**Product**
A coin-operated gumball machine for the counter top. The buyer puts in a quarter, turns a handle once and takes one ball from behind a door. No power supply.

**Who needs it**
Vending operators who place machines in shops and cafés, and call every few weeks to refill them and collect the money.

**Volume**
20,000 a year.

**Must work with**
- Gumballs of 25.4 mm, about 8 g each.
- US quarters, 24.26 x 1.75 mm.
- The operators' barrel locks: 18 mm barrel, 47 mm long, two lugs measuring 21 mm across, for a 1/4-20 UNC thread. The key is turned with up to 1 N m.
- Operators' stands: four 6 mm screws on a 76 mm square.

**Targets**
- At most 240 mm wide, 240 mm deep (door shut) and 450 mm high.
- Empty mass at most 5 kg.
- Holds at least 300 balls, in full view, and the quarters they earn.
- One ball for each quarter, never two.
- No ball for a cent (19.05 mm), dime (17.91 mm), nickel (21.21 mm), holed washer or no coin. A wrong coin must not block the next buyer.
- Once a quarter is taken, the handle turns back 30 degrees at most.
- Handle torque at most 1 N m at any filling level, so that a child can turn it.
- Survives 5 N m on the handle, either way, when locked or jammed.
- Door falls shut by itself.
- 50,000 sales in five years. Small wearing parts may be replaced.

**Surroundings**
Indoors, with dust, sugar and sticky hands. Balls and money are reached only with the operator's key.

**Maker**
A die caster and plastics moulder. Tools open in a straight line, without side slides. Assembly is by hand at a bench.

## Design

**What the numbers ask for**

Three loads size the machine. A handle forced at 5 N m against a stop at 30 mm radius pushes with 5000 / 30 = 167 N. Forced against a jammed ball, it puts 5000 / 15 = 333 N on a gear tooth at 15 mm radius. The key's 1 N m on a 1/4-20 thread pulls with about 1000 / (0.2 x 6.35) = 790 N.

The coin test turns on 3.05 mm, the difference in diameter between a nickel and a quarter.

**A clear store that leaves its mould**

300 balls of 8.6 cm³, packed to about 60%, need 4.3 litres. A globe of 5.1 litres would be 214 mm across and would fit the height, but it closes in at both ends, so a straight-opening mould can't release it. I choose a polycarbonate canister, open below, 197 mm across and 176 mm high, with 2.5 to 3 mm side walls. With the funnel ring under it, it holds about 5.1 litres, or 350 balls.

Below it come a die-cast hopper, an ABS body and a die-cast base that is also the coin tray. Casting the body in zinc too would add about 0.85 kg for its four walls alone (580 x 124 x 2.2 mm, less the ABS), and take the machine to the 5 kg limit.

**One lock for balls and money**

A separate cash drawer would save lifting the head at each collection. But it needs a second lock, whose 18 x 47 mm barrel would lie in a tray only 24 mm deep. Instead, one steel rod, 358 mm long, runs from a lug in the base up through the machine. The lock in the lid screws onto it and draws lid, head and body together. At 790 N its thread, with a stress area of 20.5 mm², carries 39 MPa. Ribs on the base's floor and under the lid spread the pull.

Two M5 side rods hold canister, rings and hopper together as one head when the lock is off.

**One ball in, one ball out**

A drum on the handle's own shaft would need no gears, but its single pocket passes the balls once a turn and has one chance to fill. I use a level nylon wheel with three pockets. A 10-tooth gear on the shaft drives 30 ribs under its rim, so one turn moves it 120 degrees.

The pockets are 28.5 mm across, which gives a ball 3.1 mm of play. The wheel's top stands 26 mm over the hopper's floor, just above a seated ball. A roof covers 60% of the pockets' circle, including the outlet, so nothing falls straight through. The open 143 degrees is more than one turn's movement.

Four close-wound stainless springs under the roof push loose balls back and bend if one is caught. Three more stand on the wheel and break arches in the bowl. They trail as they turn, so that they slide under a ball that can't move on. Each is screwed to the wheel by an eye, since balls push it down its hole.

**Telling a quarter from a nickel**

The coin could itself be the link between handle and wheel. Then a forced handle puts 5000 / 20 = 250 N on a coin's edge, and a coin that slips leaves the wheel half turned. I let the coin only lift a catch.

The coin sits in a carrier of 29 mm radius with a tooth reaching 30.6 mm. A quarter stands up to 32.1 mm and lifts the hardened detent over the tooth. A nickel reaches 29.1 mm, so the tooth meets the detent after 58 degrees. The 167 N then runs along the detent into a 3.5 mm post, at 17 MPa in shear.

Behind the carrier is a slot 21.6 mm wide. A quarter rides on its edges, with 0.7 mm on the inner one and 1.9 mm on the outer. A sprung dog pushes anything smaller through into the base. The same dog drops into a washer's hole and blocks the carrier.

A ratchet lets a refused coin be turned back. Its teeth, 18 degrees apart, catch only after about 108 degrees.

**Getting the coins past the balls**

Balls and coins both fall through the body. The ball chute is moulded into the body and open upward, so the tool needs no slide. A loose polypropylene cover with a 40 degree gable closes it and sheds coins to both sides.

**Processes that suit 20,000 a year**

- **Zinc die casting:** base, hopper, lid, funnel ring, front and back plates, door, handle and the parts on its shaft. Walls are mostly 2 to 3 mm, with draft. The visible castings are chromed. The shaft tapers, and its two flats are unequal, so the timed parts fit one way only.
- **Injection moulding:** body, canister, wheel, roof with its holders and yoke, and chute cover. The wheel's three slanted holes are drilled and reamed in a jig.
- **Blanking:** detent, pawl and dog from 2 mm C45 steel, then hardened; top ring from aluminium.
- **Wire and rod work:** springs are coiled; rods have rolled threads.
- **Bought:** lock, nut, screws, washer and feet.

**Putting it together**

1. Build the coin mechanism on the front plate: handle, dog, carrier, detent, back plate, spacer, ratchet, pawl and gear. One M4 screw clamps everything on the shaft.
2. Fit the brushes, and weld their holders and yoke to the roof.
3. Press the agitators into the wheel and screw down their eyes.
4. Stack hopper, wheel, roof, funnel ring, canister and top ring, and do up the side rods finger-tight.
5. Fit feet and centre rod to the base. Add body, chute cover and door, then slide the mechanism down the body's opening. It traps the door.
6. Lower the head over the rod, with a pocket over the outlet. Add lid and lock.

**Check against the brief**

- **Size:** met. 204 mm wide, 212 mm deep with the handle upright, 404.5 mm high.
- **Mass:** met, at about 4 kg.
- **300 balls:** met, at about 350. The last dozen or more stay out of the agitators' reach.
- **Their quarters:** not shown. Packed to 55%, the 350 loose coins from a full load take about 515 cm³ of the tray's 560. That leaves 8% on a guess, so how densely and evenly they lie is to be tested, and the base made deeper if they rise over its rim.
- **One ball for each quarter:** missed at times. I expect no double sales, but about one turn in twenty may give nothing when balls arch. The first turn after filling an empty machine gives none, so the operator must prime it. Can you accept the empty turns, or shall I try a larger wheel, whose five pockets get 143 / 72 = 2 turns to fill? It doesn't fit between the side rods, so hopper and body would have to grow.
- **Wrong coins:** met by the sizes for cent, dime, nickel and no coin; clearing is to be tested. A washer gets no ball, but blocks the carrier until the operator removes it, so that part is missed. Front plate and carrier need a deeper thumb notch, so that the next buyer can turn it back and push it out. A wall must part the notch from the plate's hollow, or coins will drop in there, in front of the carrier. How deep the notch can go beside that wall has to be worked out. A quarter turned very fast may also wedge, and must be turned back. What shape the back plate's lip needs to hold it down has to be worked out.
- **Turning back:** met, at 18 degrees plus about 4 of play on the flats, against 30 allowed.
- **1 N m torque:** missed at times. Most sales should take 0.1 to 0.2 N m, but a pinched ball may need 2 N m. The roof's fixed edges must yield at 40 N, and be tested for torque and double sales. At the pockets' 25 mm radius that takes 40 x 25 / 3 = 333 N mm at the handle, so beside the usual 200 nearly half of the 1000 is left for the friction that a pinch adds. The edges' hinges and springs have to be worked out.
- **5 N m, locked:** met at the detent's post, whose 17 MPa compares with about 210 for cast zinc in shear. The pawl, the dog caught in a washer and the edges of the body's opening are to be tested.
- **5 N m, jammed:** to be tested. I estimate 50 to 70 MPa in a wheel rib. Plain nylon is allowed 60, so a rib of it might be dented. The wheel is therefore of nylon with 30% glass, which bears about 100 MPa; the gear's wear is to be tested. There is no slip clutch.
- **Door:** met. Its weight lies ahead of the pivots from shut to its 62 degree stop.
- **50,000 sales:** missed by the agitators, and to be tested for the rest. The agitators work above their fatigue limit and are replaceable wearing parts. A broken end could leave with a ball and be swallowed, so wire and coil must be resized to stay under that limit, even if they stir less. How far a ball bends them, and the stress that this puts in the wire, have to be worked out first. The empty turns are then to be counted.
- **Lock, ball and coin:** met in size. The lid's bore is at least 18.3 mm and its keyways 21.6; a ball has 3.1 mm of play in its pocket and a quarter 0.5. But the key's 790 N rests on the polycarbonate canister's shoulder for weeks, and the creep there has to be worked out.
- **Dust, sugar and sticky hands:** not shown. The handle's journal has only 0.04 mm of play. What play and spring forces the mechanism needs when sugared has to be worked out and tested.
- **Reached only with the key:** met by the layout, as the one lock clamps lid, head, body and base. Prising is to be tested.
- **Stand:** met. The holes lie on the 76 mm square and are at least 6.6 mm wide, and a cast pad round each is 2.5 mm high, just shorter than the feet. Without pads the floor, which stands 3 mm up on its feet, would bend as the screws are tightened.

Two more points stay open. The mechanism hangs on the edges of the plastic body's opening, which must be thickened if they fail at 5 N m. The wheel is also timed by eye whenever the head goes back on, so wheel and hopper need marks that line up.

The model that follows doesn't yet have the deeper thumb notch with its wall, the back plate's reshaped lip, the yielding roof edges, the resized agitators, the timing marks or the five-pocket wheel. All hold up its release, the five-pocket wheel only if you can't accept the empty turns.

design.py (build123d, millimetres) builds the pieces and their assembly, and ends with product, the parts list, where each made piece names the folder of its shop programs. Part 1 of 2:

FILE: design.py
"""Coin-operated gumball machine: one 25-cent coin, one turn of the handle, one 25.4 mm ball."""
from math import atan, atan2, cos, degrees, hypot, radians, sin, tan

from build123d import *

# The pebbled grain of the chrome panels is etched in the dies and drawn smooth

# Heights above the counter
FOOT_H, BASE_TOP, BODY_TOP, NECK_TOP = 3, 29, 153, 178.5
CANISTER_FOOT, LID_FOOT, LEDGE_Z, CANISTER_TOP, LID_TOP = 199, 367, 371.5, 375, 401
DRAFT, SLIGHT = 2, 0.6  # degrees: usual, and on long faces
WALL, PLASTIC = 2.2, 2.5  # die castings, mouldings
ROD_D = 6.35  # 1/4-20 UNC, the thread of vending machine locks
PITCH = {3: 0.5, 4: 0.7, 5: 0.8, ROD_D: 1.27}

# Base, body and hopper share a rounded square whose corner arcs have the same centres
CORNER, BODY_HALF, HOPPER_HALF, SKIRT_DRAFT, SHOULDER_R = 50, 81, 77.2, 5, 3
FLOOR_TOP, LUG_D, LUG_TOP, LUG_THREAD = FOOT_H + WALL, 14.2, 24, 9
FOOT_PITCH, MOUNT_PITCH, LOCATOR_AT, LOCATOR_H, FLOOR_RIB = 126, 76, 47, 4, 13
PAD_D, PAD_END = 16, 0.5  # the pads round the stand's screws are just shorter than the feet
DOME = [(0, BODY_TOP - 1), (100, BODY_TOP - 1), (100, 163.5), (86, 176.8, 25), (68, NECK_TOP), (0, NECK_TOP)]
LIP_Y, LIP_H, COIN_WAY = -80.3, 4.3, 32

# Chute, moulded into the body; sections are (y, z, corner radius)
CHUTE_HALF, CHUTE_BACK, CHUTE_TOP, CHUTE_DRAFT, CHEEK_HALF, COVER_HALF = 22.3, -6.5, 127.5, 1, 26, 30.2
CHUTE_FLOOR = [(-110, 33.5), (-103.6, 33.5), (-103, 31.5, 1), (-74, 31.5, 30), (CHUTE_BACK - 1.4, 49, 26), (CHUTE_BACK, CHUTE_TOP + 2)]
CHUTE_UNDER = [(-73.4, BASE_TOP, 18), (CHUTE_BACK + 1.1, 47, 28.5), (CHUTE_BACK + PLASTIC, CHUTE_TOP)]
COVER_T, GABLE, COVER_FENCE, COVER_FOOT = 1.6, 40, 80.8, 38
COVER_FRONT, COVER_KNEE, COVER_TOP = (-75.7, 71.5), (-42.6, 80), (-41.3, CHUTE_TOP)
PANEL_HALF, PANEL_TOP, PANEL_T, PANEL_TAPER = 50, 78.8, 1.2, 6.3

# Door, drawn about its pivot with its face toward +Z
PIVOT_Y, PIVOT_Z, PIVOT_D, DOOR_LEAN, DOOR_OPEN = -83, 76, 4, 16, 62
DOOR_W, DOOR_H, DOOR_DROP, DOOR_BACK, DOOR_T, HOOD_W = 52, 46.5, 5, 9.6, 2.6, 45
HINGE_R = 2.75
HOOD = [(-HINGE_R, 0), (0.9, 0), (0.9, 2.6), (0.4, 4.6, 0.8), (-1.3, 5.2, 0.5), (-1.7, 7.8, 0.8), (-3.3, 8.4, 0.5), (-3.8, 10.8, 0.8), (-DOOR_DROP - 1, 11.6), (-7, DOOR_BACK)]

# Coin mechanism, drawn about its shaft with z = 0 at the back of the front plate and +Z toward the buyer
SHAFT_Z, COIN_D, COIN_T, COIN_AT = 119.5, 24.26, 1.75, 20  # US quarter
PLATE_W, PLATE_TOP, PLATE_BOTTOM, PLATE_T, BORDER = 89, 32.5, -40.5, 3, 3.5
BOSS_R, BOSS_H, BEVEL, HOLLOW_R, HOLLOW_H, COLLAR_H = 36.7, 10.4, 4, 34.2, 7.8, 13.8
GRIP_W, GRIP_H, GRIP_END, GRIP_BACK, GRIP_FRONT = 61, 22, 10.5, 14, 30.5
BORE, BORE_END, JOURNAL_PLAY = 13, 1.4, 0.08  # the bore's chrome takes half of the play
SHAFT_D, SHAFT_FLATS, SHAFT_ROOT, SHAFT_END, SHAFT_THREAD = 10.1, (3.6, 4.2), 28.5, -29.5, -20.5  # the flats' distances from the axis
KEY_PLAY, PIVOT_PLAY = 0.12, 0.3  # a side on the shaft, and in all on the catches' pins
GAP, OPENING_HALF, OPENING_BOTTOM = 2.8, 41, -38  # the body's wall slides between the plates
BACK = -GAP - 2.5  # rear face of the back plate
POSTS, POST_END, POST_THREAD = [(x, y) for x in (-36.5, 36.5) for y in (0, -31)], -8, -1.3
CARRIER_R, TOOTH_R, CARRIER_FACE, CARRIER_BACK, POCKET_W, POCKET_DEPTH, HUB_D = 29, 30.6, -0.3, -2.6, 24.8, 1.9, 12.4
TOOTH = [(0, 0), (-POCKET_W / 2, COIN_AT), (-POCKET_W / 2, 35), (-19, 24.6), (-25.5, 12)]  # the detent stops it if no coin goes ahead
GUARD_R, GUARD_ARC, RAMP_R, RAMP_ARC = 32.6, 42, 32.1, 68
RAIL = [(39, PLATE_TOP - 0.5), (40.8, PLATE_TOP - 0.5), (40.8, OPENING_BOTTOM, 1), (30, OPENING_BOTTOM), (30, -36), (39, -36)]
SPRING_SEAT = [(-3, -2.5), (-1.5, -2.5), (-1.5, 0), (1.5, 0), (1.5, -2.5), (3, -2.5), (3, 1.8), (-3, 1.8)]
DROP_IN_R, DROP_OUT_R, DROP_FROM, DROP_TO = 8.6, 30.2, 46, -32  # a quarter rides on the edges of this slot, and a smaller coin falls through
COIN_LIP = [(13, 31.2, 0.3), (16.4, 29.6, 0.4), (17.2, 32.4, 0.3), (13.4, 32.4, 0.3)]  # keeps the coin down in its pocket as it meets the detent
COIN_EXIT = [(0, 0), (26, -16), (33, -16, 2), (33, -21, 3), (28, -26, 3), (28, -45), (-18, -45), (-18, -24, 3)]

# Detent and pawl, each about its own pivot, and washer dog, about its nose
STRIP = 2
DETENT = [(-21.2, -0.13, 0.6), (-13, 0.4, 8), (-9, -1.2, 4), (-5, -1.6, 4), (-1.5, -3.9, 4), (5, -6.8, 1), (8.1, -5, 1), (2.4, 4.2, 4),
          (-6.4, 5.5, 0.5), (-6.4, 4), (-9.6, 4), (-9.6, 5.5, 0.5), (-19.8, 3.4, 0.8)]
DETENT_AT, DETENT_TURN, DETENT_PIN, DETENT_SEAT, DETENT_DROP = (34.2, 13.8), -30, 3.5, (-8, 4), 2.5
DETENT_SPRING = (0.3, 2.4, 9)  # wire, outside diameter and fitted length
PAWL = [(-6, -6, 5.9), (4, -6, 4), (12, 1.6, 6), (17.6, 2.9, 3), (23.1, -0.33, 0.5), (22, 6, 2.5), (-6, 6, 5.9)]
PAWL_AT, PAWL_TURN, PAWL_PIN, PAWL_Z, POST_CORE = (-24, -12.5), 57, 6, -23.2, 6
COIL_WIRE, COIL_R, COIL_PITCH, COIL_ANGLE = 0.7, 4.8, 0.9, 1490  # pawl spring
COIL_Z, COIL_TAIL, COIL_HOOK, COIL_BEND, COIL_TURN = -16.5, 12, 2.8, 1, -90
DOG_TURN, DOG_NOSE, DOG_LEAD, DOG_SEAT, DOG_DROP = -58, 0.1, 0.6, 4.5, 8
DOG_PIVOT, DOG_HEEL, DOG_TOE, GROOVE = (18, 4.5), 3, -2.5, (18.5, 22)  # the radii of the carrier's groove, in which its nose runs
DIP, DIP_TURN = [(10.4, BORE_END), (10.4, COIN_T - GAP), (-10.7, COIN_T - GAP), (-17, DOG_NOSE), (-17, BORE_END)], 10  # the groove sinks to a quarter's face
DOG = [(DOG_TOE, DOG_NOSE + DOG_LEAD, 0.4), (-1.7, DOG_NOSE, 0.4), (-0.7, DOG_NOSE, 1), (6, 2.9, 2), (21, 1.3, 2.8), (21, 7.8, 2.8), (8, 7, 4), (2, DOG_SEAT, 1), (DOG_TOE, DOG_SEAT, 0.5)]
DOG_SPRING = (0.2, 2.4, HOLLOW_H - DOG_SEAT)

# Ratchet and drive gear
RATCHET_ROOT, RATCHET_TIP, RATCHET_PITCH, RATCHET_TEETH, RATCHET_LAST = 13.5, 16, 18, 15, 148.5
UNDERCUT = 6  # degrees: a tooth lies flat on the pawl's end and draws it in
HUB_JOINT, SPACER_BACK, RATCHET_FRONT, RATCHET_BACK, SLEEVE_D = -5.6, -15, -21, -23.4, 13  # along the shaft; small coins fall before the ratchet
GEAR_FRONT, GEAR_BACK, GEAR_WEB = -31.4, -35, -31.7
MODULE, GEAR_TEETH, GEAR_TIP, BACKLASH = 3, 10, 18.2, 1.4

# Dispensing head
POCKETS, POCKET_AT, POCKET_D, POCKET_LEAD, OUTLET_AT, OUTLET_D = 3, 25, 28.5, 1.5, 23, 33  # the pockets take 25.4 mm balls and the outlet 32 mm
WELL_R, WELL_FLOOR, WELL_TOP, AXLE_D = 51, 130, 157, 11
BOWL_R, BOWL_Z, SEAT_Z, NECK_R = 63, 164, 175.5, 66  # a wide, flat bowl keeps the balls within the agitators' reach
WHEEL_R, DRUM_R, WHEEL_BOTTOM, WHEEL_TOP, RIBS, RIB_T, RIB_PITCH_Z = 50, 41, 130.5, 156, 30, 3.2, 133.3
SKIRT_T, WHEEL_PLAY = 1.8, 0.7  # the skirt ties the ribs' outer ends
AGITATOR_AT, AGITATOR_TURN, AGITATOR_SEAT, AGITATOR_HOLE, AGITATOR_MOUTH, SOCKET_W = 38, 66, 8, 5.5, 7.5, 9.4
AGITATOR_LEAN, AGITATOR_TRAIL = 50, 62  # from upright, and back from outward: it slides under a ball that can't move on
EYE_R, EYE_ARC, EYE_BOSS, EYE_SCREW, EYE_PILOT = 1.8, 180, 5, (2.2, 6.5), (1.7, 5.9)  # the agitator's eye, and the boss, tapping screw and hole that hold it

# Close coils that work by bending: wire, mean radius, pitch and turns
AGITATOR, BRUSH, TAIL = (1.1, 2.25, 1.15, 26), (1.2, 2.4, 1.25, 21), 6

# Brush housing, and what holds its brushes
HOUSING_R, HOUSING_TOP, HOUSING_BACK, HOUSING_ROOF, FLANGE_T = 43, 189.5, 8, 3.6, 2
HOLDER_AT, HOLDER_T = 25.5, 1.3
PEG_Y, PEG_D, PEG_L, BRUSH_SLEEVE_D, BRUSH_SLEEVE_FOOT = -6.5, 3.4, 2, 10.4, 182
STEM_D, STEM_BORE, STEM_FOOT, YOKE_W, YOKE_L, LEVEL_Z, YOKE_TOP = 15.2, 9.1, 164, 9, 24, 160.8, 165.5
LEVEL_TURNS = (0, 172)  # the left brush is swept back, so that at home no ball can sink half into the pocket and wedge behind it
FENCE, FLANGE_BACK = [(38.2, 164), (42.6, 171.2), (42.9, 186), (37.7, 186)], 5  # it stops a ball at its middle, and lets the agitators by
HOLDER = [(-7.7, -10, 0.5), (7.7, -10, 0.5), (7.7, -1), (15, -1, 0.5), (15, 7.6), (-15, 7.6), (-15, -1, 0.5), (-7.7, -1)]

# Adapter ring, canister and lid; sections are (radius, z, corner radius)
RING_TOP = [(63.4, 178.5), (67, 181.5, 2), (71, 182, 2), (75, 187.2, 3), (95, CANISTER_FOOT), (99.1, CANISTER_FOOT, 0.4), (99.3, 202.3, 0.8), (101.8, 202.3, 1.2), (102, 199)]
RING_UNDER = [(101.8, 197, 1.5), (95.6, 196.9), (76.5, 185.6, 5), (70.5, 179.6, 3), (68, NECK_TOP), (65.7, NECK_TOP), (65.5, SEAT_Z + FLANGE_T), (63.3, SEAT_Z + FLANGE_T)]
CANISTER_OUT = [(98.6, CANISTER_FOOT), (96.2, LID_FOOT, 11), (80.5, LID_FOOT, 1), (79.5, LEDGE_Z, 2.5), (70, LEDGE_Z, 1), (68.5, CANISTER_TOP, 2), (0, CANISTER_TOP)]
CANISTER_IN = [(0, 372.5), (66.8, 372.5, 1), (68.3, 369, 2), (77.4, 369, 1), (78.4, 364.5, 2.5), (93.2, 364.5, 8), (96.1, CANISTER_FOOT)]
FILL_R, TOP_RING_R, TOP_RING_T, TOP_RING_HOLE = 59, 66, 2, 5.2
LID_OUT = [(84, LID_FOOT), (81, 379.5, 11), (70.5, 381, 1), (66, 392.8, 14), (16, LID_TOP, 40), (0, LID_TOP)]
LID_IN = [(0, LID_TOP - WALL), (16, LID_TOP - WALL, 38), (64.4, 390.8, 11.8), (69, 379, 2), (79.2, 377.6, 8.8), (81.8, LID_FOOT)]
LID_BOSS, LID_RIBS, LID_RIB_AT, LID_RIB_T = 385, 8, 77, 2.2
KEY_AT, KEY_W, KEY_H = 97.4, 6, 2.5  # the ring's lug in the canister's foot
LOCK_D, LOCK_BOTTOM, LOCK_HEAD, LOCK_LUG, LOCK_CORE = 18, 354, (24, 3.5), (3, 21), 12  # a lug's width, and the size over both

# Rods, with rolled threads
ROD_BOTTOM, ROD_TOP, ROD_SHANK, ROD_THREADS = 11, 369, 5.5, (24, 40)
SIDE_ROD_AT, SIDE_ROD_L, SIDE_ROD_SHANK, SIDE_ROD_THREAD = 56, 217, 4.5, 58  # M5, ISO coarse
SIDE_ROD_HEAD, SIDE_BOSS_D, SIDE_BOSS, NUT_FLATS, NUT_H = (9, 3.5), 9.4, 156, 11.1, 5.6


def slope(angle):
    return tan(radians(angle))


def body_half(z):
    return BODY_HALF - (z - BASE_TOP) * slope(DRAFT)


MECH = Pos(0, -body_half(SHAFT_Z) - 0.15, SHAFT_Z) * Rot(90 - DRAFT, 0, 0)  # leans with the body's front
DOOR = Pos(0, PIVOT_Y, PIVOT_Z) * Rot(90 - DOOR_LEAN, 0, 0)
ON_DETENT = Pos(*DETENT_AT) * Rot(0, 0, DETENT_TURN)
ON_PAWL = Pos(*PAWL_AT) * Rot(0, 0, PAWL_TURN)
ON_COIL = ON_PAWL * Rot(0, 0, COIL_TURN)
ON_DOG = Rot(0, 0, DOG_TURN) * Pos(0, COIN_AT)
SOCKETS = [place * Pos(0, 0, WHEEL_TOP) * Rot(0, 0, -AGITATOR_TRAIL) for place in PolarLocations(AGITATOR_AT, POCKETS, AGITATOR_TURN)]
AGITATORS = [place * Rot(0, AGITATOR_LEAN, 0) for place in SOCKETS]
SEATED = [place * Pos(0, 0, -AGITATOR_SEAT - AGITATOR[0] / 2) * Rot(180, 0, 90) for place in AGITATORS]
ON_EYE = Pos(TAIL, -AGITATOR[1]) * Rot(AGITATOR_LEAN, 0, 0) * Pos(0, EYE_R)  # it lies level under the wheel's deck
EYE_SEATS = [place * ON_EYE * Pos(0, 0, -AGITATOR[0] / 2) for place in SEATED]
TAIL_Z = HOUSING_TOP - HOLDER_T - BRUSH[0] / 2 - 0.15
HANGING = [Pos(side * HOLDER_AT, PEG_Y, TAIL_Z) * Rot(0, 0, 90) for side in (-1, 1)]
LEVEL = [Rot(0, 0, turn) * Pos(YOKE_W / 2 + BRUSH[0] / 2, 0, LEVEL_Z) * Rot(0, -90, 0) for turn in LEVEL_TURNS]


def outline(points):
    """A face through (x, y) or (x, y, corner radius)."""
    with BuildSketch() as face:
        Polygon(*[p[:2] for p in points], align=None)
        for x, y, *radius in points:
            if radius:
                fillet(face.vertices().sort_by_distance((x, y, 0))[0], *radius)
    return face.sketch


def turned(points):
    """A section of (radius, z) revolved about Z."""
    with BuildPart() as part:
        with BuildSketch(Plane.XZ):
            add(outline(points))
        revolve(axis=Axis.Z)
    return part.part


def pin(d, z0, z1, draft=DRAFT):
    """A boss or cored hole, d across at z0 and narrower toward z1."""
    return turned([(0, z0), (d / 2, z0), (d / 2 - abs(z1 - z0) * slope(draft), z1), (0, z1)])


def boss(d, z0, z1):
    """A drafted boss that stands on a wall at z0, with a radius at its root."""
    sunk, r = z0 - 0.3 * (1 if z1 > z0 else -1), d / 2
    return turned([(0, sunk), (r + 0.7, sunk), (r + 0.7, z0), (r, z0, 0.6), (r - abs(z1 - z0) * slope(DRAFT), z1), (0, z1)])


def tapped(d, z0, z1):
    """A blind thread from z0 to z1, with its drilled hole two pitches deeper."""
    pitch, way = PITCH[d], 1 if z1 > z0 else -1
    return turned([(0, z0), (d / 2, z0), (d / 2, z1), ((d - pitch) / 2, z1), ((d - pitch) / 2, z1 + 2 * pitch * way), (0, z1 + 2 * pitch * way)])


def drafted(face, z0, z1, draft=DRAFT):
    """A face at z0, drawn to z1 with draft."""
    with BuildPart() as part:
        extrude(face, abs(z1 - z0), taper=draft)
        if part.part.center().Z * (z1 - z0) < 0:
            mirror(about=Plane.XY, mode=Mode.REPLACE)
    return part.part.moved(Pos(0, 0, z0))


def slab(points, half, draft=0):
    """A side view (y, z) run across X. Its sides are half out at the base's top, and lean in going up."""
    with BuildPart() as part:
        with BuildSketch(Plane.YZ):
            add(outline(points))
        extrude(amount=half + 30, both=True)
        with BuildSketch(Plane.XZ):
            add(outline([(side * (half - (z - BASE_TOP) * slope(draft)), z) for side, z in ((-1, 0), (1, 0), (1, 190), (-1, 190))]))
        extrude(amount=150, both=True, mode=Mode.INTERSECT)
    return part.part


def housing(half, z0, z1, draft):
    """A block on the housing's rounded square."""
    with BuildSketch() as plan:
        RectangleRounded(2 * half, 2 * half, half - CORNER)
    return drafted(plan.sketch, z0, z1, draft)


def block(width, length, z0, z1, draft=DRAFT):
    return drafted(outline([(-width / 2, -length / 2), (width / 2, -length / 2), (width / 2, length / 2), (-width / 2, length / 2)]), z0, z1, draft)


def locators(shell, z0, z1, rim, way):
    """Eight ribs in a casting, which stand out of its rim into the body."""
    with BuildPart() as part:
        with PolarLocations(0, 4), Locations((BODY_HALF - 3, LOCATOR_AT), (BODY_HALF - 3, -LOCATOR_AT)):
            add(block(18, 2.6, z0, z1, 1))
        add(shell + housing(body_half(rim) - PLASTIC - 0.2, rim, rim + way * LOCATOR_H, 8), mode=Mode.INTERSECT)
    return part.part


def make_base():
    with BuildPart() as tray:
        add(housing(BODY_HALF, BASE_TOP, FOOT_H, 1))
        fillet(tray.edges().group_by(Axis.Z)[0], 3.5)
    with BuildPart() as room:
        add(housing(BODY_HALF - WALL, BASE_TOP, FLOOR_TOP, 1.2))
        fillet(room.edges().group_by(Axis.Z)[0], 1.5)
    with BuildPart() as base:
        add(tray)
        add(room, mode=Mode.SUBTRACT)
        add(locators(tray.part, FLOOR_TOP - 1, BASE_TOP + LOCATOR_H, BASE_TOP, 1))
        add(boss(LUG_D, FLOOR_TOP, LUG_TOP))
        with PolarLocations(0, 2, angular_range=180):
            add(block(2 * BODY_HALF - 3, 2.6, FLOOR_TOP - 1, FLOOR_TOP + FLOOR_RIB, 1.5))  # ribs carry the lock's pull
        add(tapped(ROD_D, LUG_TOP, LUG_THREAD), mode=Mode.SUBTRACT)
        with GridLocations(MOUNT_PITCH, MOUNT_PITCH, 2, 2):  # for screws into a stand
            add(boss(PAD_D, FOOT_H, PAD_END))
            add(pin(7, FLOOR_TOP, PAD_END), mode=Mode.SUBTRACT)
    return base.part


def eaves(drop):
    """The chute cover's ridge as a side view, lowered by drop."""
    (y0, z0), (y1, z1), (y2, z2) = COVER_FRONT, COVER_KNEE, COVER_TOP
    return [(y0 - 6, z0 - drop - 6 * (z1 - z0) / (y1 - y0)), (y1, z1 - drop), (y2, z2)]


def panel(inset):
    """The raised panel round the chute, or inset, the hollow behind it."""
    top = PANEL_TOP - inset
    side = [(inset + back - body_half(z), z) for z, back in ((BASE_TOP, 1), (BASE_TOP, -PANEL_T), (top, -PANEL_T), (top, 1))]
    return slab(side, PANEL_HALF - 2 * inset, PANEL_TAPER)

def make_body():
    sill = (MECH * Pos(0, OPENING_BOTTOM)).position.Z
    door_top, door_foot = [(DOOR * Pos(0, -DOOR_DROP - down, DOOR_BACK)).position for down in (0, DOOR_H)]
    slot = PIVOT_D / 2 + 0.2
    cheek = [(-BODY_HALF + 1, BASE_TOP), (door_foot.Y - (door_foot.Z - BASE_TOP) * slope(DOOR_LEAN), BASE_TOP), (door_top.Y, door_top.Z), (PIVOT_Y - 6, PIVOT_Z + 1, 2),
             (PIVOT_Y - 4.7, PIVOT_Z + 7, 1), (PIVOT_Y - slot - 0.2, PIVOT_Z + 7, 0.8), (PIVOT_Y - slot, PIVOT_Z - slot, 2), (PIVOT_Y + slot, PIVOT_Z - slot, 2),
             (PIVOT_Y + slot + 0.1, PANEL_TOP), (-body_half(PANEL_TOP) + 1, PANEL_TOP)]
    drop = COVER_T / cos(radians(GABLE)) + (CHUTE_HALF + PLASTIC + 0.9) * slope(GABLE)
    front, knee, top = eaves(drop)
    jamb = PLASTIC - body_half(sill)
    trough = [(-BODY_HALF + 1, BASE_TOP), *CHUTE_UNDER, (top[0] + COVER_T + 0.8, top[1]), (knee[0] + COVER_T + 0.3, knee[1] + 0.6),
              (jamb + 0.3, front[1] + (jamb + 0.3 - front[0]) * (knee[1] - front[1]) / (knee[0] - front[0])), (jamb, sill), (jamb - 1.5, sill)]
    with BuildPart() as body:
        add(housing(BODY_HALF, BASE_TOP, BODY_TOP, DRAFT))
        add(housing(BODY_HALF - PLASTIC, BASE_TOP, BODY_TOP, DRAFT), mode=Mode.SUBTRACT)
        add(panel(0))
        add(panel(PLASTIC), mode=Mode.SUBTRACT)
        add(slab(trough, CHUTE_HALF + PLASTIC, -CHUTE_DRAFT))
        add(slab(cheek, CHEEK_HALF, SLIGHT))
        add(slab([*CHUTE_FLOOR, (CHUTE_FLOOR[0][0], CHUTE_FLOOR[-1][1])], CHUTE_HALF, -CHUTE_DRAFT), mode=Mode.SUBTRACT)
        add(slab([(-body_half(sill) - 1, sill), (-70, sill), (-70, 160), (-body_half(sill) - 1, 160)], OPENING_HALF - 0.5, -SLIGHT), mode=Mode.SUBTRACT)
    return body.part

def gable(inset):
    """The solid under the chute cover's outer face, or inset from it."""
    front, knee, top = eaves(inset / cos(radians(GABLE)))
    side = [(front[0], COVER_FOOT - 5), front, (knee[0] + inset, knee[1] + 0.4 * inset), (top[0] + inset + 1, top[1] + 30), (-30, top[1] + 30), (-30, COVER_FOOT - 5)]
    with BuildPart() as part:
        with BuildSketch(Plane.YZ):
            add(outline(side))
        extrude(amount=40, dir=(1, 0, -slope(GABLE)))
        mirror(about=Plane.YZ)
        add(slab([(-90, COVER_FOOT), (-20, COVER_FOOT), (-20, 130), (-90, 130)], COVER_HALF - inset, CHUTE_DRAFT), mode=Mode.INTERSECT)
    return part.part


def cover_limits():
    """The side view within which the chute cover and its flanges lie."""
    (y0, z0), (y1, z1), (y2, z2) = COVER_FRONT, COVER_KNEE, COVER_TOP
    return [(y0 - 0.5, z0 - 31), (y1 + 8, z1 - 28, 5), (y2 + 8, z2), (y0 + 1, z2)]


def make_chute_cover():  # its steep gable and front fence shed the coins into the base
    front = COVER_FRONT[0]
    with BuildPart() as cover:
        add(gable(0))
        add(slab([(front - 1, COVER_FOOT + 1), (front + 2, COVER_FOOT + 1), (front + 1.2, COVER_FENCE), (front - 1, COVER_FENCE)], COVER_HALF, CHUTE_DRAFT))
        add(gable(COVER_T), mode=Mode.SUBTRACT)
        add(slab(cover_limits(), 40), mode=Mode.INTERSECT)
    return cover.part


def make_door():
    middle, front = -DOOR_DROP - DOOR_H / 2, DOOR_BACK + DOOR_T
    with BuildPart() as door:
        with BuildSketch(Plane.XY.offset(DOOR_BACK)), Locations((0, middle)):
            RectangleRounded(DOOR_W, DOOR_H, 1)
        extrude(amount=DOOR_T, taper=DRAFT)
        with BuildSketch(Plane.YZ):
            add(outline(HOOD))
            Circle(HINGE_R)
        extrude(amount=HOOD_W / 2, both=True)
        Cylinder(PIVOT_D / 2, DOOR_W - 1, rotation=(0, 90, 0))
        with Locations((0, middle - 0.5)):
            add(block(DOOR_W - 5.5, DOOR_H - 6.5, front, front - 0.5, 30), mode=Mode.SUBTRACT)
    return door.part


def shield(half, top, corner):
    """The front plate's boss: square above, round below."""
    with BuildSketch() as face:
        with BuildLine():
            FilletPolyline((-half, 0), (-half, top), (half, top), (half, 0), radius=corner)
            CenterArc((0, 0), half, 180, 180)
        make_face()
    return face.sketch


def plate_hollow():
    with BuildPart() as hollow:
        add(drafted(shield(HOLLOW_R, CARRIER_R + 0.5, 9), 0, HOLLOW_H, 3))
        chamfer(hollow.edges().group_by(Axis.Z)[-1], 2.6)
    return hollow.part


def plate_works():  # what stands on the front plate's back
    with BuildSketch() as guard:  # keeps the coin in its pocket until it is taken
        SlotArc(CenterArc((0, 0), GUARD_R + 1.2, -GUARD_ARC, GUARD_ARC + 4, mode=Mode.PRIVATE), 2.8)
    with BuildPart() as works:
        with BuildSketch(Plane.XZ.rotated((0, 0, -GUARD_ARC - 5))):  # a smooth ramp turns the coin to the back
            add(outline([(RAMP_R - 0.4, HOLLOW_H), (RAMP_R, 0), (RAMP_R - BACK, BACK), (-OPENING_BOTTOM - 0.2, BACK), (-OPENING_BOTTOM, 0), (-OPENING_BOTTOM, HOLLOW_H)]))
        revolve(axis=-Axis.Z, revolution_arc=RAMP_ARC)
        add(drafted(guard.sketch, HOLLOW_H, -GAP))
        with Locations(*POSTS):
            add(pin(7.9, HOLLOW_H, POST_END))
        with Locations(ON_DETENT):
            add(pin(7, HOLLOW_H, CARRIER_BACK + STRIP + 0.1))
            add(pin(DETENT_PIN, 0, BACK + 0.3, 0))
            with Locations((DETENT_SEAT[0], DETENT_SEAT[1] + 2.5)):
                add(block(2.4, 9, HOLLOW_H, 0))
        with Locations(ON_DOG):  # the washer dog and its spring lie in this cradle, and the carrier shuts them in
            length = DOG_PIVOT[0] + DOG_HEEL - DOG_TOE
            with Locations((DOG_TOE + length / 2, 0)):
                add(block(length + 5.5, STRIP + 4.6, HOLLOW_H, BORE_END))
                add(block(length + 0.5, STRIP + 0.5, BORE_END, HOLLOW_H, 1), mode=Mode.SUBTRACT)
            add(pin(DOG_SPRING[1] + 0.6, BORE_END, HOLLOW_H, 1), mode=Mode.SUBTRACT)
        add(plate_hollow() + pin(2 * PLATE_W, 0, POST_END, 0), mode=Mode.INTERSECT)
    return works.part


def make_front_plate():
    with BuildPart() as raised:
        add(drafted(shield(BOSS_R, PLATE_TOP - 0.3, 1), 1, BOSS_H - BEVEL))
        with BuildSketch(Plane.XY.offset(BOSS_H - BEVEL)):
            add(raised.faces().sort_by(Axis.Z)[-1].moved(Pos(0, 0, BEVEL - BOSS_H)))
        with BuildSketch(Plane.XY.offset(BOSS_H)):
            add(shield(BOSS_R - BEVEL, PLATE_TOP - 2.8, 0.5))
        loft()
        add(drafted(shield(BOSS_R - BEVEL - 1.3, PLATE_TOP - 4.1, 1), BOSS_H, BOSS_H - 0.4, 30), mode=Mode.SUBTRACT)
    with BuildPart() as plate:
        with BuildSketch(), Locations((0, (PLATE_TOP + PLATE_BOTTOM) / 2)):
            RectangleRounded(PLATE_W, PLATE_TOP - PLATE_BOTTOM, 1)
        extrude(amount=PLATE_T, taper=3)
        for low, high in ((PLATE_BOTTOM + BORDER, 2.5), (4.5, PLATE_TOP - 3)):  # sunk panels
            with Locations((0, (low + high) / 2)):
                add(block(PLATE_W - 2 * BORDER, high - low, PLATE_T, PLATE_T - 0.6, 20), mode=Mode.SUBTRACT)
        with Locations((0, 2.5)):  # seam in the border
            add(block(PLATE_W + 2, 0.8, PLATE_T, PLATE_T - 0.3, 30), mode=Mode.SUBTRACT)
        add(raised)
        add(plate_hollow(), mode=Mode.SUBTRACT)
        add(turned([(0, BORE_END), (8.8, BORE_END), (9.1, HOLLOW_H), (11.5, HOLLOW_H), (11.5, BOSS_H - 0.4), (8, COLLAR_H), (0, COLLAR_H)]))
        with Locations((0, PLATE_TOP + 3.5)):  # thumb notch at the coin slot
            add(block(COIN_WAY + 1, 11.4, BOSS_H, 0, 3), mode=Mode.SUBTRACT)
        with BuildSketch():  # rails that ride in the body's opening, and the detent spring's seat
            add(outline(RAIL))
            mirror(about=Plane.YZ)
            with Locations(ON_DETENT * Pos(DETENT_SEAT[0], DETENT_SEAT[1] + DETENT_SPRING[2])):
                add(outline(SPRING_SEAT))
        extrude(amount=-GAP)
        add(plate_works())
        with Locations(*POSTS):
            add(tapped(3, POST_END, POST_THREAD), mode=Mode.SUBTRACT)
        add(pin(BORE, 0, COLLAR_H, 0), mode=Mode.SUBTRACT)
    return plate.part


def shaft(play=0.0):
    """The shaft, whose flats are unequal so that what sits on it fits one way only; with play, their keyed hole."""
    upper, lower = SHAFT_FLATS
    with BuildSketch() as section:
        Circle(SHAFT_D / 2 + play)
        with Locations((0, (upper - lower) / 2)):
            Rectangle(2 * SHAFT_D, upper + lower + 2 * play, mode=Mode.INTERSECT)
    return drafted(section.sketch, SHAFT_ROOT, SHAFT_END - 2 * play, SLIGHT)


def grip_outline(inset):
    x, end, middle = GRIP_W / 2 - inset, GRIP_END / 2 - inset * 0.75, GRIP_H / 2 - inset
    with BuildSketch() as face:
        with BuildLine():
            ThreePointArc((-x, end), (0, middle), (x, end))
            Line((x, end), (x, -end))
            ThreePointArc((x, -end), (0, -middle), (-x, -end))
            Line((-x, -end), (-x, end))
        make_face()
        fillet(face.vertices(), 2)
    return face.sketch


def make_handle():
    with BuildPart() as handle:
        add(drafted(grip_outline(0), GRIP_BACK, GRIP_FRONT, 3))
        fillet(handle.edges().group_by(Axis.Z)[-1], 1)
        add(drafted(grip_outline(2.9), GRIP_FRONT, GRIP_FRONT - 0.4, 30), mode=Mode.SUBTRACT)
        add(drafted(grip_outline(WALL), GRIP_BACK, GRIP_FRONT - 2.6, 3), mode=Mode.SUBTRACT)
        with PolarLocations(0, 2, angular_range=180):  # the gear's screw clamps all that sits on the shaft against these ribs
            add(block(3.2, GRIP_H - 3.5, SHAFT_ROOT, GRIP_BACK))
        add(shaft())
        add(tapped(4, SHAFT_END, SHAFT_THREAD), mode=Mode.SUBTRACT)
    return handle.part


def lead_in():
    """The bevel on the pocket's floor that lets the coin slip in."""
    floor = CARRIER_BACK + POCKET_DEPTH
    with BuildPart() as bevel:
        add(turned([(CARRIER_R - 4, floor), (CARRIER_R + 1, floor), (CARRIER_R + 1, floor + 1.2)]))
        with Locations((0, CARRIER_R)):
            Box(POCKET_W, CARRIER_R, 10, mode=Mode.INTERSECT)
    return bevel.part


def dog_groove():
    """The dog's track; over the coin it dips through the pocket's floor."""
    def ring(z):
        return turned([(GROOVE[0] - 0.1, BORE_END), (GROOVE[0], z), (GROOVE[1], z), (GROOVE[1] + 0.1, BORE_END)])

    with BuildPart() as groove:
        with BuildSketch(Plane.XZ.rotated((0, 0, DIP_TURN))):
            add(outline(DIP))
        extrude(amount=-CARRIER_R)
        add(ring(CARRIER_BACK), mode=Mode.INTERSECT)
        add(ring(DOG_NOSE))
    return groove.part


def make_carrier():
    with BuildPart() as carrier:
        with BuildSketch(Plane.XY.offset(CARRIER_BACK)):
            Circle(TOOTH_R)
            add(outline(TOOTH), mode=Mode.INTERSECT)
        extrude(amount=CARRIER_FACE - CARRIER_BACK)
        add(pin(2 * CARRIER_R, CARRIER_BACK, CARRIER_FACE, 0))
        add(pin(2 * CARRIER_R, CARRIER_FACE, BORE_END - 0.2, 8))
        add(pin(BORE - JOURNAL_PLAY, CARRIER_FACE, GRIP_BACK, 0))  # the turned journal of the whole shaft
        add(pin(HUB_D, CARRIER_BACK, HUB_JOINT))
        with BuildSketch(Plane.XY.offset(CARRIER_BACK)), Locations((0, COIN_AT - COIN_D / 2 + 25)):
            SlotOverall(50, POCKET_W, rotation=90)
        extrude(amount=POCKET_DEPTH, mode=Mode.SUBTRACT)
        add(lead_in(), mode=Mode.SUBTRACT)
        add(dog_groove(), mode=Mode.SUBTRACT)
        add(shaft(KEY_PLAY), mode=Mode.SUBTRACT)
    return carrier.part


def coil_stop():
    """Where the back plate's peg meets the pawl spring's tail."""
    return ON_COIL * Pos(COIL_R + COIL_WIRE / 2 + 1.5, 2 - COIL_TAIL)


def make_back_plate():
    with BuildPart() as plate:
        with BuildSketch(Plane.XY.offset(BACK)):
            with Locations((0, (PLATE_TOP + OPENING_BOTTOM) / 2)):
                RectangleRounded(PLATE_W - 1, PLATE_TOP - OPENING_BOTTOM, 3)
            SlotArc(CenterArc((0, 0), (DROP_IN_R + DROP_OUT_R) / 2, DROP_TO, DROP_FROM - DROP_TO, mode=Mode.PRIVATE), DROP_OUT_R - DROP_IN_R, mode=Mode.SUBTRACT)
            add(outline(COIN_EXIT) - Circle(DROP_IN_R - 0.8, mode=Mode.PRIVATE), mode=Mode.SUBTRACT)
            Circle(HUB_D / 2 + 0.15, mode=Mode.SUBTRACT)
            with Locations(DETENT_AT):
                Circle((DETENT_PIN + PIVOT_PLAY) / 2, mode=Mode.SUBTRACT)
        extrude(amount=-GAP - BACK)
        with BuildSketch(Plane.XY.offset(-GAP)):
            add(outline(COIN_LIP))
        extrude(amount=GAP + CARRIER_FACE)
        with Locations(*POSTS):  # cups over the front plate's posts
            add(boss(11.6, BACK, POST_END - WALL))
            add(pin(7.5, -GAP, POST_END), mode=Mode.SUBTRACT)
            add(pin(3.4, POST_END, POST_END - WALL, 0), mode=Mode.SUBTRACT)
        with Locations(ON_PAWL):
            add(boss(11, BACK, COIL_Z + 1))
            add(pin(8.4, COIL_Z + 1, PAWL_Z + STRIP + 0.1))
            with Locations((-11, 0)):
                add(block(14, 2.4, BACK, POST_END - 1.5))
            add(pin(POST_CORE, -GAP, COIL_Z + 3), mode=Mode.SUBTRACT)
            add(pin(PAWL_PIN, PAWL_Z + STRIP + 0.1, PAWL_Z - 0.2, 0))
            add(pin(3, PAWL_Z - 0.2, COIL_Z + 3, 0), mode=Mode.SUBTRACT)  # M3
        with Locations(coil_stop()):
            add(pin(3.35, BACK, COIL_Z - 3, 1))
    return plate.part


def stamped(points, hole=0):
    with BuildPart() as part:
        with BuildSketch():
            add(outline(points))
            if hole:
                Circle(hole / 2, mode=Mode.SUBTRACT)
        extrude(amount=STRIP)
    return part.part


def make_detent():  # a coin lifts its nose over the carrier's tooth; without one, its tail rests on the plate's rail
    return stamped(DETENT, DETENT_PIN + PIVOT_PLAY)


def make_pawl():
    return stamped(PAWL, PAWL_PIN + PIVOT_PLAY)


def make_dog():  # it pushes a small coin out through the back plate, and catches in a washer's hole or behind a slug under 1.2 mm
    return stamped(DOG)


def make_dog_spring():
    return coil_spring(*DOG_SPRING)


def coil_arm():
    """The straight of the pawl spring's arm, which hooks over the pawl's back."""
    way = radians(90 + COIL_TURN + COIL_ANGLE)
    return (PAWL[-1][1] + COIL_WIRE / 2 + COIL_R * cos(way)) / sin(way) - COIL_BEND


def pawl_spring_path():
    """Tail, coils, arm and hook; the pawl winds it up as it lifts."""
    coil = Helix(COIL_PITCH, COIL_PITCH * COIL_ANGLE / 360, COIL_R, center=(0, 0, COIL_Z), direction=(0, 0, -1), lefthand=True, mode=Mode.PRIVATE)
    coil = coil.rotate(Axis.Z, -degrees(atan2((coil @ 0).Y, (coil @ 0).X)))
    corner = coil @ 1 + Vector(0, coil_arm() + COIL_BEND).rotate(Axis.Z, COIL_ANGLE)
    with BuildLine() as path:
        Line(coil @ 0 - Vector(0, COIL_TAIL), coil @ 0)
        add(coil)
        FilletPolyline(coil @ 1, corner, corner - Vector(0, 0, COIL_HOOK), radius=COIL_BEND)
    return path.wire()


def make_pawl_spring():
    path = pawl_spring_path()
    with BuildPart() as spring:
        with BuildSketch(Plane(path @ 0, z_dir=path % 0)):
            Circle(COIL_WIRE / 2)
        sweep(path=path)
    return spring.part


def coil_spring(wire, outside, length):
    return turned([(outside / 2 - wire, 0), (outside / 2, 0), (outside / 2, length), (outside / 2 - wire, length)])


def make_detent_spring():
    return coil_spring(*DETENT_SPRING)


def coil_d(coil):
    return 2 * coil[1] + coil[0]


def close_coil(wire, r, pitch, turns):
    """A close coil, drawn as a tube, below its straight tail."""
    with BuildPart() as coil:
        with Locations((0, 0, -turns * pitch - wire / 2)):
            add(coil_spring(wire, 2 * r + wire, turns * pitch + wire))
        with BuildSketch(Plane.YZ), Locations((r, 0)):
            Circle(wire / 2 - 0.01)
        extrude(amount=TAIL)
    return coil.part


def make_brush():  # it sweeps loose balls off a filled pocket
    return close_coil(*BRUSH)


def make_agitator():  # it turns with the wheel and breaks the balls' arches in the bowl; its tail ends in an open eye for its screw
    wire, r = AGITATOR[:2]
    with BuildPart() as agitator:
        add(close_coil(*AGITATOR))
        mirror(about=Plane.XZ, mode=Mode.REPLACE)
        with BuildSketch(Plane.YZ.offset(TAIL)), Locations((-r, 0)):
            Circle(wire / 2 - 0.01)
        revolve(axis=ON_EYE.z_axis, revolution_arc=EYE_ARC)
    return agitator.part


def make_ratchet():  # the toothless stretch lets a refused coin be turned back
    with BuildPart() as ratchet:
        with BuildSketch(Plane.XY.offset(RATCHET_BACK)):
            Circle(RATCHET_ROOT)
            with PolarLocations(0, RATCHET_TEETH, RATCHET_LAST, -RATCHET_PITCH * RATCHET_TEETH):
                foot = Vector(RATCHET_ROOT - 0.2, 0).rotate(Axis.Z, -RATCHET_PITCH)
                heel = Vector(RATCHET_TIP, 0) - Vector(4.5, 0).rotate(Axis.Z, UNDERCUT)
                add(outline([(heel.X, heel.Y), (RATCHET_TIP, 0), (RATCHET_TIP, -0.5), (foot.X, foot.Y)]))
        extrude(amount=RATCHET_FRONT - RATCHET_BACK)
        add(boss(SLEEVE_D, RATCHET_FRONT, SPACER_BACK))
        add(shaft(KEY_PLAY), mode=Mode.SUBTRACT)
    return ratchet.part


def make_spacer():
    with BuildPart() as spacer:
        add(pin(SLEEVE_D, SPACER_BACK, HUB_JOINT))
        add(shaft(KEY_PLAY), mode=Mode.SUBTRACT)
    return spacer.part

def gear_outline(inset):
    """Involutes of the pitch circle, which drive the wheel's straight ribs without lifting it."""
    pitch, half = MODULE * GEAR_TEETH / 2, (RIB_T + BACKLASH) / 2 + inset
    flank = [Vector(pitch * hypot(1, t), 0).rotate(Axis.Z, degrees(half / pitch + t - atan(t))) for t in (0, 0.2, 0.35, 0.5, 0.65, 0.8)]
    other = [Vector(p.X, -p.Y) for p in flank]
    with BuildSketch() as gap:
        with BuildLine():
            Spline(flank)
            Spline(other)
            Line(flank[-1], other[-1])
            ThreePointArc(flank[0], (pitch - half, 0), other[0])
        make_face()
    with BuildSketch() as gear:
        Circle(GEAR_TIP - inset)
        with PolarLocations(0, GEAR_TEETH, 90):
            add(gap, mode=Mode.SUBTRACT)
    return gear.sketch


def make_drive_gear():
    with BuildPart() as gear:
        for z, inset in ((GEAR_FRONT, 0), (GEAR_BACK, 0.1)):
            with BuildSketch(Plane.XY.offset(z)):
                add(gear_outline(inset))
        loft()
        add(boss(SLEEVE_D + 0.6, GEAR_FRONT, RATCHET_BACK))
        add(shaft(KEY_PLAY), mode=Mode.SUBTRACT)
        add(pin(9, GEAR_BACK, GEAR_WEB), mode=Mode.SUBTRACT)
        add(pin(4.5, GEAR_WEB, SHAFT_END, 0), mode=Mode.SUBTRACT)
    return gear.part


def hopper_shell(inset):
    """The hopper's skirt and dome as a solid, or inset from them."""
    def on_skirt(p):
        out = CORNER + hypot(max(abs(p.X) - CORNER, 0), max(abs(p.Y) - CORNER, 0))
        return out > HOPPER_HALF - inset - (p.Z - BODY_TOP) * slope(SKIRT_DRAFT) - 0.01

    with BuildPart() as shell:
        add(housing(HOPPER_HALF - inset, BODY_TOP, NECK_TOP + 1, SKIRT_DRAFT))
        add(turned([(max(r - 0.4 * inset, 0), z - inset, *radius) for r, z, *radius in DOME]), mode=Mode.INTERSECT)
        fillet([edge for edge in shell.edges() if min((edge @ 0).Z, (edge @ 1).Z) > BODY_TOP + 1 and on_skirt(edge @ 0.5)], SHOULDER_R - inset)
    return shell.part


def well(grown):
    """The wheel's well, the bowl over it and the brush housing's seat, or the metal under them."""
    rise, sunk = WELL_TOP - WELL_FLOOR, grown / 2
    return turned([(0, WELL_FLOOR - grown), (WELL_R + grown, WELL_FLOOR - grown, 0.5 + grown), (WELL_R + grown + rise * slope(1), WELL_TOP - sunk, 1),
                   (BOWL_R + grown, BOWL_Z - sunk, 2 + grown), (BOWL_R + 0.3 + grown, SEAT_Z - grown), (NECK_R - 0.2 + grown, SEAT_Z - grown),
                   (NECK_R + grown, NECK_TOP - sunk), (0, NECK_TOP - sunk)])

def coin_way(back, half):
    """The recess that leads the coin down to the slot; it overhangs the back plate, whose edge then can't catch the coin."""
    y = -body_half(BODY_TOP) + GAP - 0.45 + back
    return slab([(-85, BODY_TOP), (y, BODY_TOP), (y + 0.2, BODY_TOP + LIP_H), (y + 1.4, BODY_TOP + LIP_H + 2), (y + 2.1, 180), (-85, 180)], half - 4.4, -DRAFT)


def side_boss():
    """It stands on the bowl's floor, and is tied to its wall."""
    with BuildPart() as post:
        add(pin(SIDE_BOSS_D, WELL_TOP, SEAT_Z, SLIGHT))
        add(pin(SIDE_BOSS_D, WELL_TOP, SIDE_BOSS))
        with Locations((BOWL_R - SIDE_ROD_AT - 1, 0)):
            add(block(4.4, 2.6, BOWL_Z - 1.5, SEAT_Z, 1))
    return post.part


def make_hopper():
    with BuildPart() as hopper:
        add(hopper_shell(0))
        add(hopper_shell(WALL) - coin_way(WALL, COIN_WAY / 2 + WALL), mode=Mode.SUBTRACT)
        add(locators(hopper_shell(WALL / 2), NECK_TOP, BODY_TOP - LOCATOR_H, BODY_TOP, -1))
        add(slab([(-77, BODY_TOP), (LIP_Y, BODY_TOP), (LIP_Y + 0.2, BODY_TOP + LIP_H, 1.5), (-77, BODY_TOP + LIP_H)], PLATE_W / 2 + 4.3, DRAFT))
        add(coin_way(0, COIN_WAY / 2), mode=Mode.SUBTRACT)
        add(well(WALL))
        add(well(0), mode=Mode.SUBTRACT)
        with PolarLocations(SIDE_ROD_AT, 2):  # the side rods' bosses also keep balls from wedging under the housing's flange
            add(side_boss())
        add(pin(AXLE_D, WELL_FLOOR, WHEEL_TOP, SLIGHT))
        add(pin(AXLE_D + 4, WELL_FLOOR, WHEEL_BOTTOM))
        add(pin(ROD_D + 1.1, WELL_FLOOR - WALL, WHEEL_TOP, SLIGHT), mode=Mode.SUBTRACT)
        with Locations((0, -OUTLET_AT)):
            add(pin(OUTLET_D + 0.2, WHEEL_BOTTOM, WELL_FLOOR - WALL), mode=Mode.SUBTRACT)
        with Locations((0, -44.6)):  # the drive gear comes up through here
            add(block(34, 6.6, WELL_FLOOR, WELL_FLOOR - WALL), mode=Mode.SUBTRACT)
        with PolarLocations(SIDE_ROD_AT, 2):
            add(pin(5, SEAT_Z, SIDE_BOSS, 0), mode=Mode.SUBTRACT)  # M5
    return hopper.part


def make_wheel():  # the gear's teeth reach up between its ribs
    deck, hem = WHEEL_TOP - PLASTIC, RIB_PITCH_Z - RIB_T / 2
    with BuildSketch() as cored:
        Circle(DRUM_R - 2)
        Circle(AXLE_D / 2 + 4, mode=Mode.SUBTRACT)
        with PolarLocations(POCKET_AT, POCKETS, -90):
            Circle(POCKET_D / 2 + 2, mode=Mode.SUBTRACT)
        fillet(cored.vertices().filter_by(lambda v: abs(v.Y) > 0.01), 1.5)
    with BuildPart() as rib:
        with BuildSketch(Plane.YZ.offset(DRUM_R - 1)):
            half = RIB_T / 2
            add(outline([(-half, hem, half - 0.1), (half, hem, half - 0.1), (half + 0.2, deck), (-half - 0.2, deck)]))
        extrude(amount=WHEEL_R - DRUM_R + 1)
        add(pin(2 * WHEEL_R - 1.2, deck, WHEEL_BOTTOM, SLIGHT), mode=Mode.INTERSECT)
    with BuildPart() as socket:  # its end is square to the agitator
        with Locations(SOCKETS[0]):
            add(block(24, SOCKET_W, -PLASTIC, -12))
        with Locations(AGITATORS[0]):
            Box(SOCKET_W, 40, 2 * AGITATOR_SEAT, mode=Mode.INTERSECT)
        add(pin(2 * DRUM_R, deck, WHEEL_BOTTOM, 0), mode=Mode.INTERSECT)
    with BuildPart() as wheel:
        add(turned([(0, WHEEL_BOTTOM), (DRUM_R, WHEEL_BOTTOM), (DRUM_R + 0.3, deck), (WHEEL_R - SKIRT_T, deck), (WHEEL_R - SKIRT_T + 0.2, hem),
                    (WHEEL_R - 0.2, hem), (WHEEL_R, deck), (WHEEL_R, WHEEL_TOP, 1), (0, WHEEL_TOP)]))
        with PolarLocations(0, RIBS, -90):
            add(rib)
        for face in cored.faces():
            add(drafted(face, WHEEL_BOTTOM, deck, SLIGHT), mode=Mode.SUBTRACT)
        r = POCKET_D / 2
        with PolarLocations(POCKET_AT, POCKETS, -90):
            add(turned([(0, WHEEL_BOTTOM), (r, WHEEL_BOTTOM), (r + 0.3, WHEEL_TOP - POCKET_LEAD), (r + 0.3 + POCKET_LEAD, WHEEL_TOP), (0, WHEEL_TOP)]), mode=Mode.SUBTRACT)
        with PolarLocations(0, POCKETS):
            add(socket)
        add(pin(AXLE_D + 0.5, WHEEL_BOTTOM, WHEEL_TOP, SLIGHT), mode=Mode.SUBTRACT)
        with Locations(*AGITATORS):
            add(pin(AGITATOR_HOLE, 0, -AGITATOR_SEAT, 0), mode=Mode.SUBTRACT)
            add(pin(AGITATOR_MOUTH, 0, AGITATOR_SEAT, 0), mode=Mode.SUBTRACT)  # room for the coil to bend
        with Locations(*EYE_SEATS):  # the agitators are screwed to these bosses, so that the balls can't push them through
            add(pin(EYE_BOSS, 0, EYE_SEATS[0].position.Z - deck, -DRAFT))
            add(pin(EYE_PILOT[0], 0, -EYE_PILOT[1], SLIGHT), mode=Mode.SUBTRACT)
    return wheel.part


def housing_front():
    """All that lies before the brush housing's open side."""
    return slab([(-70, 150), (HOUSING_BACK + 0.7, 150), (HOUSING_BACK, HOUSING_TOP), (-70, HOUSING_TOP)], 70)


def make_brush_housing():
    roof, flange = HOUSING_TOP - HOUSING_ROOF, SEAT_Z + FLANGE_T
    with BuildPart() as fences:
        with BuildSketch(Plane.XZ):
            add(outline(FENCE))
            mirror(about=Plane.YZ)
        extrude(amount=-2 * HOUSING_BACK)
        with Locations((0, HOUSING_BACK)):
            add(block(100, 2 * PLASTIC, roof + 0.1, WHEEL_TOP, SLIGHT), mode=Mode.INTERSECT)
    with BuildPart() as hood:
        add(turned([(0, HOUSING_TOP), (HOUSING_R, HOUSING_TOP, 1), (HOUSING_R + 0.4, flange, 1), (NECK_R - 0.6, flange), (NECK_R - 0.5, SEAT_Z),
                    (HOUSING_R - 2, SEAT_Z), (HOUSING_R - 2.4, roof, 1), (0, roof)]))
        add(fences)
        add(housing_front(), mode=Mode.INTERSECT)
        with GridLocations(2 * HOUSING_R + 31, 0, 2, 1), Locations((0, FLANGE_BACK + 5, flange)):
            Box(30, 10, 6, mode=Mode.SUBTRACT)
        add(pin(STEM_D, roof, STEM_FOOT, SLIGHT))  # carries the yoke
        with Locations(*[Rot(0, 0, turn) * Pos(YOKE_L / 4, 0) for turn in LEVEL_TURNS]):
            add(block(YOKE_L / 2, PLASTIC, roof, STEM_FOOT, SLIGHT))  # keeps a level brush down in its trough
        add(pin(STEM_BORE, STEM_FOOT, roof, SLIGHT), mode=Mode.SUBTRACT)
        with BuildSketch(Plane.XY.offset(HOUSING_TOP)), GridLocations(2 * HOLDER_AT, 0, 2, 1):
            add(offset(outline(HOLDER), 0.2, mode=Mode.PRIVATE))
            with Locations((0, HOUSING_BACK)):
                Rectangle(2 * HOLDER[3][0] + 0.4, 2)
        extrude(amount=-HOLDER_T, mode=Mode.SUBTRACT)
        add(pin(ROD_D + 0.8, HOUSING_TOP, roof), mode=Mode.SUBTRACT)
        with Locations((-HOLDER_AT, PEG_Y), (HOLDER_AT, PEG_Y)):  # sleeves take the hanging brushes' bending
            add(boss(BRUSH_SLEEVE_D, roof, BRUSH_SLEEVE_FOOT))
            add(pin(coil_d(BRUSH) + 0.4, HOUSING_TOP, BRUSH_SLEEVE_FOOT, SLIGHT), mode=Mode.SUBTRACT)
        with Locations(*HANGING), Locations((TAIL / 2 + 0.25, BRUSH[1], 1 - BRUSH[0] / 2)):  # beds of the brushes' tails
            Box(TAIL + 0.5, BRUSH[0] + 0.3, 2, mode=Mode.SUBTRACT)
        with Locations(*LEVEL), Locations((TAIL / 2 + 0.25, BRUSH[1], 0.6)):
            Box(TAIL + 0.5, BRUSH[0] + 0.3, BRUSH[0] + 1.5, mode=Mode.SUBTRACT)
        with PolarLocations(SIDE_ROD_AT, 2):
            add(pin(5.5, SEAT_Z, flange, 0), mode=Mode.SUBTRACT)
    return hood.part


def make_brush_holder():  # it shuts a hanging brush in; the ridge that melts in welding is left out
    with BuildPart() as holder:
        with BuildSketch():
            add(outline(HOLDER))
        extrude(amount=HOLDER_T)
        with Locations((0, PEG_Y)):  # centres the brush's end
            add(turned([(0, 0), (PEG_D / 2, 0), (PEG_D / 2 - 0.1, -PEG_L, 1), (0, -PEG_L)]))
    return holder.part


def make_brush_yoke():  # it holds the wheel down; the level brushes lie in its troughs, and their tails stand in the housing's stem
    r = coil_d(BRUSH) / 2 + 0.1
    with BuildSketch() as plan:
        SlotOverall(YOKE_L, STEM_D - 0.4)
    with BuildPart() as trough:
        with BuildSketch(Plane.YZ.offset(YOKE_W / 2)):
            add(outline([(-r, LEVEL_Z - r, r - 0.1), (r, LEVEL_Z - r, r - 0.1), (r + 0.1, STEM_FOOT), (-r - 0.1, STEM_FOOT)]))
        extrude(amount=YOKE_L / 2)
    with BuildPart() as yoke:
        add(drafted(plan.sketch, WHEEL_TOP + WHEEL_PLAY, STEM_FOOT, SLIGHT))
        with Locations(*[Rot(0, 0, turn) for turn in LEVEL_TURNS]):
            add(trough, mode=Mode.SUBTRACT)
        add(pin(STEM_BORE - 0.2, STEM_FOOT, YOKE_TOP))  # locates it in the stem for welding
        add(pin(ROD_D + 0.8, WHEEL_TOP, YOKE_TOP, 1), mode=Mode.SUBTRACT)
    return yoke.part


def make_adapter_ring():
    land = SEAT_Z + FLANGE_T
    with BuildPart() as ring:
        add(turned(RING_TOP + RING_UNDER))
        with Locations((0, -KEY_AT - 0.6)):  # keeps the canister from turning
            add(block(KEY_W, 4.5, CANISTER_FOOT - 0.5, CANISTER_FOOT + KEY_H))
        with PolarLocations(SIDE_ROD_AT, 2):  # ears on the side rods
            with Locations((1.8, 0)):
                add(block(13.6, 11, land, land + WALL))
            add(pin(5.8, land + WALL, land), mode=Mode.SUBTRACT)
    return ring.part


def canister_notch():
    return block(KEY_W + 0.5, 8, CANISTER_FOOT, CANISTER_FOOT + KEY_H + 0.5).moved(Pos(0, -KEY_AT))


def make_canister():
    with BuildPart() as canister:
        add(turned(CANISTER_OUT + CANISTER_IN))
        add(pin(2 * FILL_R, CANISTER_TOP - PLASTIC, CANISTER_TOP), mode=Mode.SUBTRACT)
        with PolarLocations(LID_RIB_AT - 2.5, LID_RIBS, 180 / LID_RIBS), GridLocations(0, LID_RIB_T + 2.2, 1, 2):  # lugs astride the lid's ribs keep it from turning
            add(block(6, 1.8, LEDGE_Z, CANISTER_TOP - 0.2))
        add(canister_notch(), mode=Mode.SUBTRACT)
    return canister.part


def make_top_ring():
    with BuildPart() as ring:
        with BuildSketch() as plan:
            Circle(TOP_RING_R)
            with BuildSketch(mode=Mode.SUBTRACT) as opening:
                Circle(SIDE_ROD_AT)
                with PolarLocations(SIDE_ROD_AT + 3, 2):
                    RectangleRounded(20, 14, 4, mode=Mode.SUBTRACT)
                fillet(opening.vertices().filter_by(lambda v: abs(v.X) > SIDE_ROD_AT - 1 and abs(v.Y) > 1), 2)
            with PolarLocations(SIDE_ROD_AT, 2):
                Circle(TOP_RING_HOLE / 2, mode=Mode.SUBTRACT)
        extrude(amount=TOP_RING_T)
    return ring.part
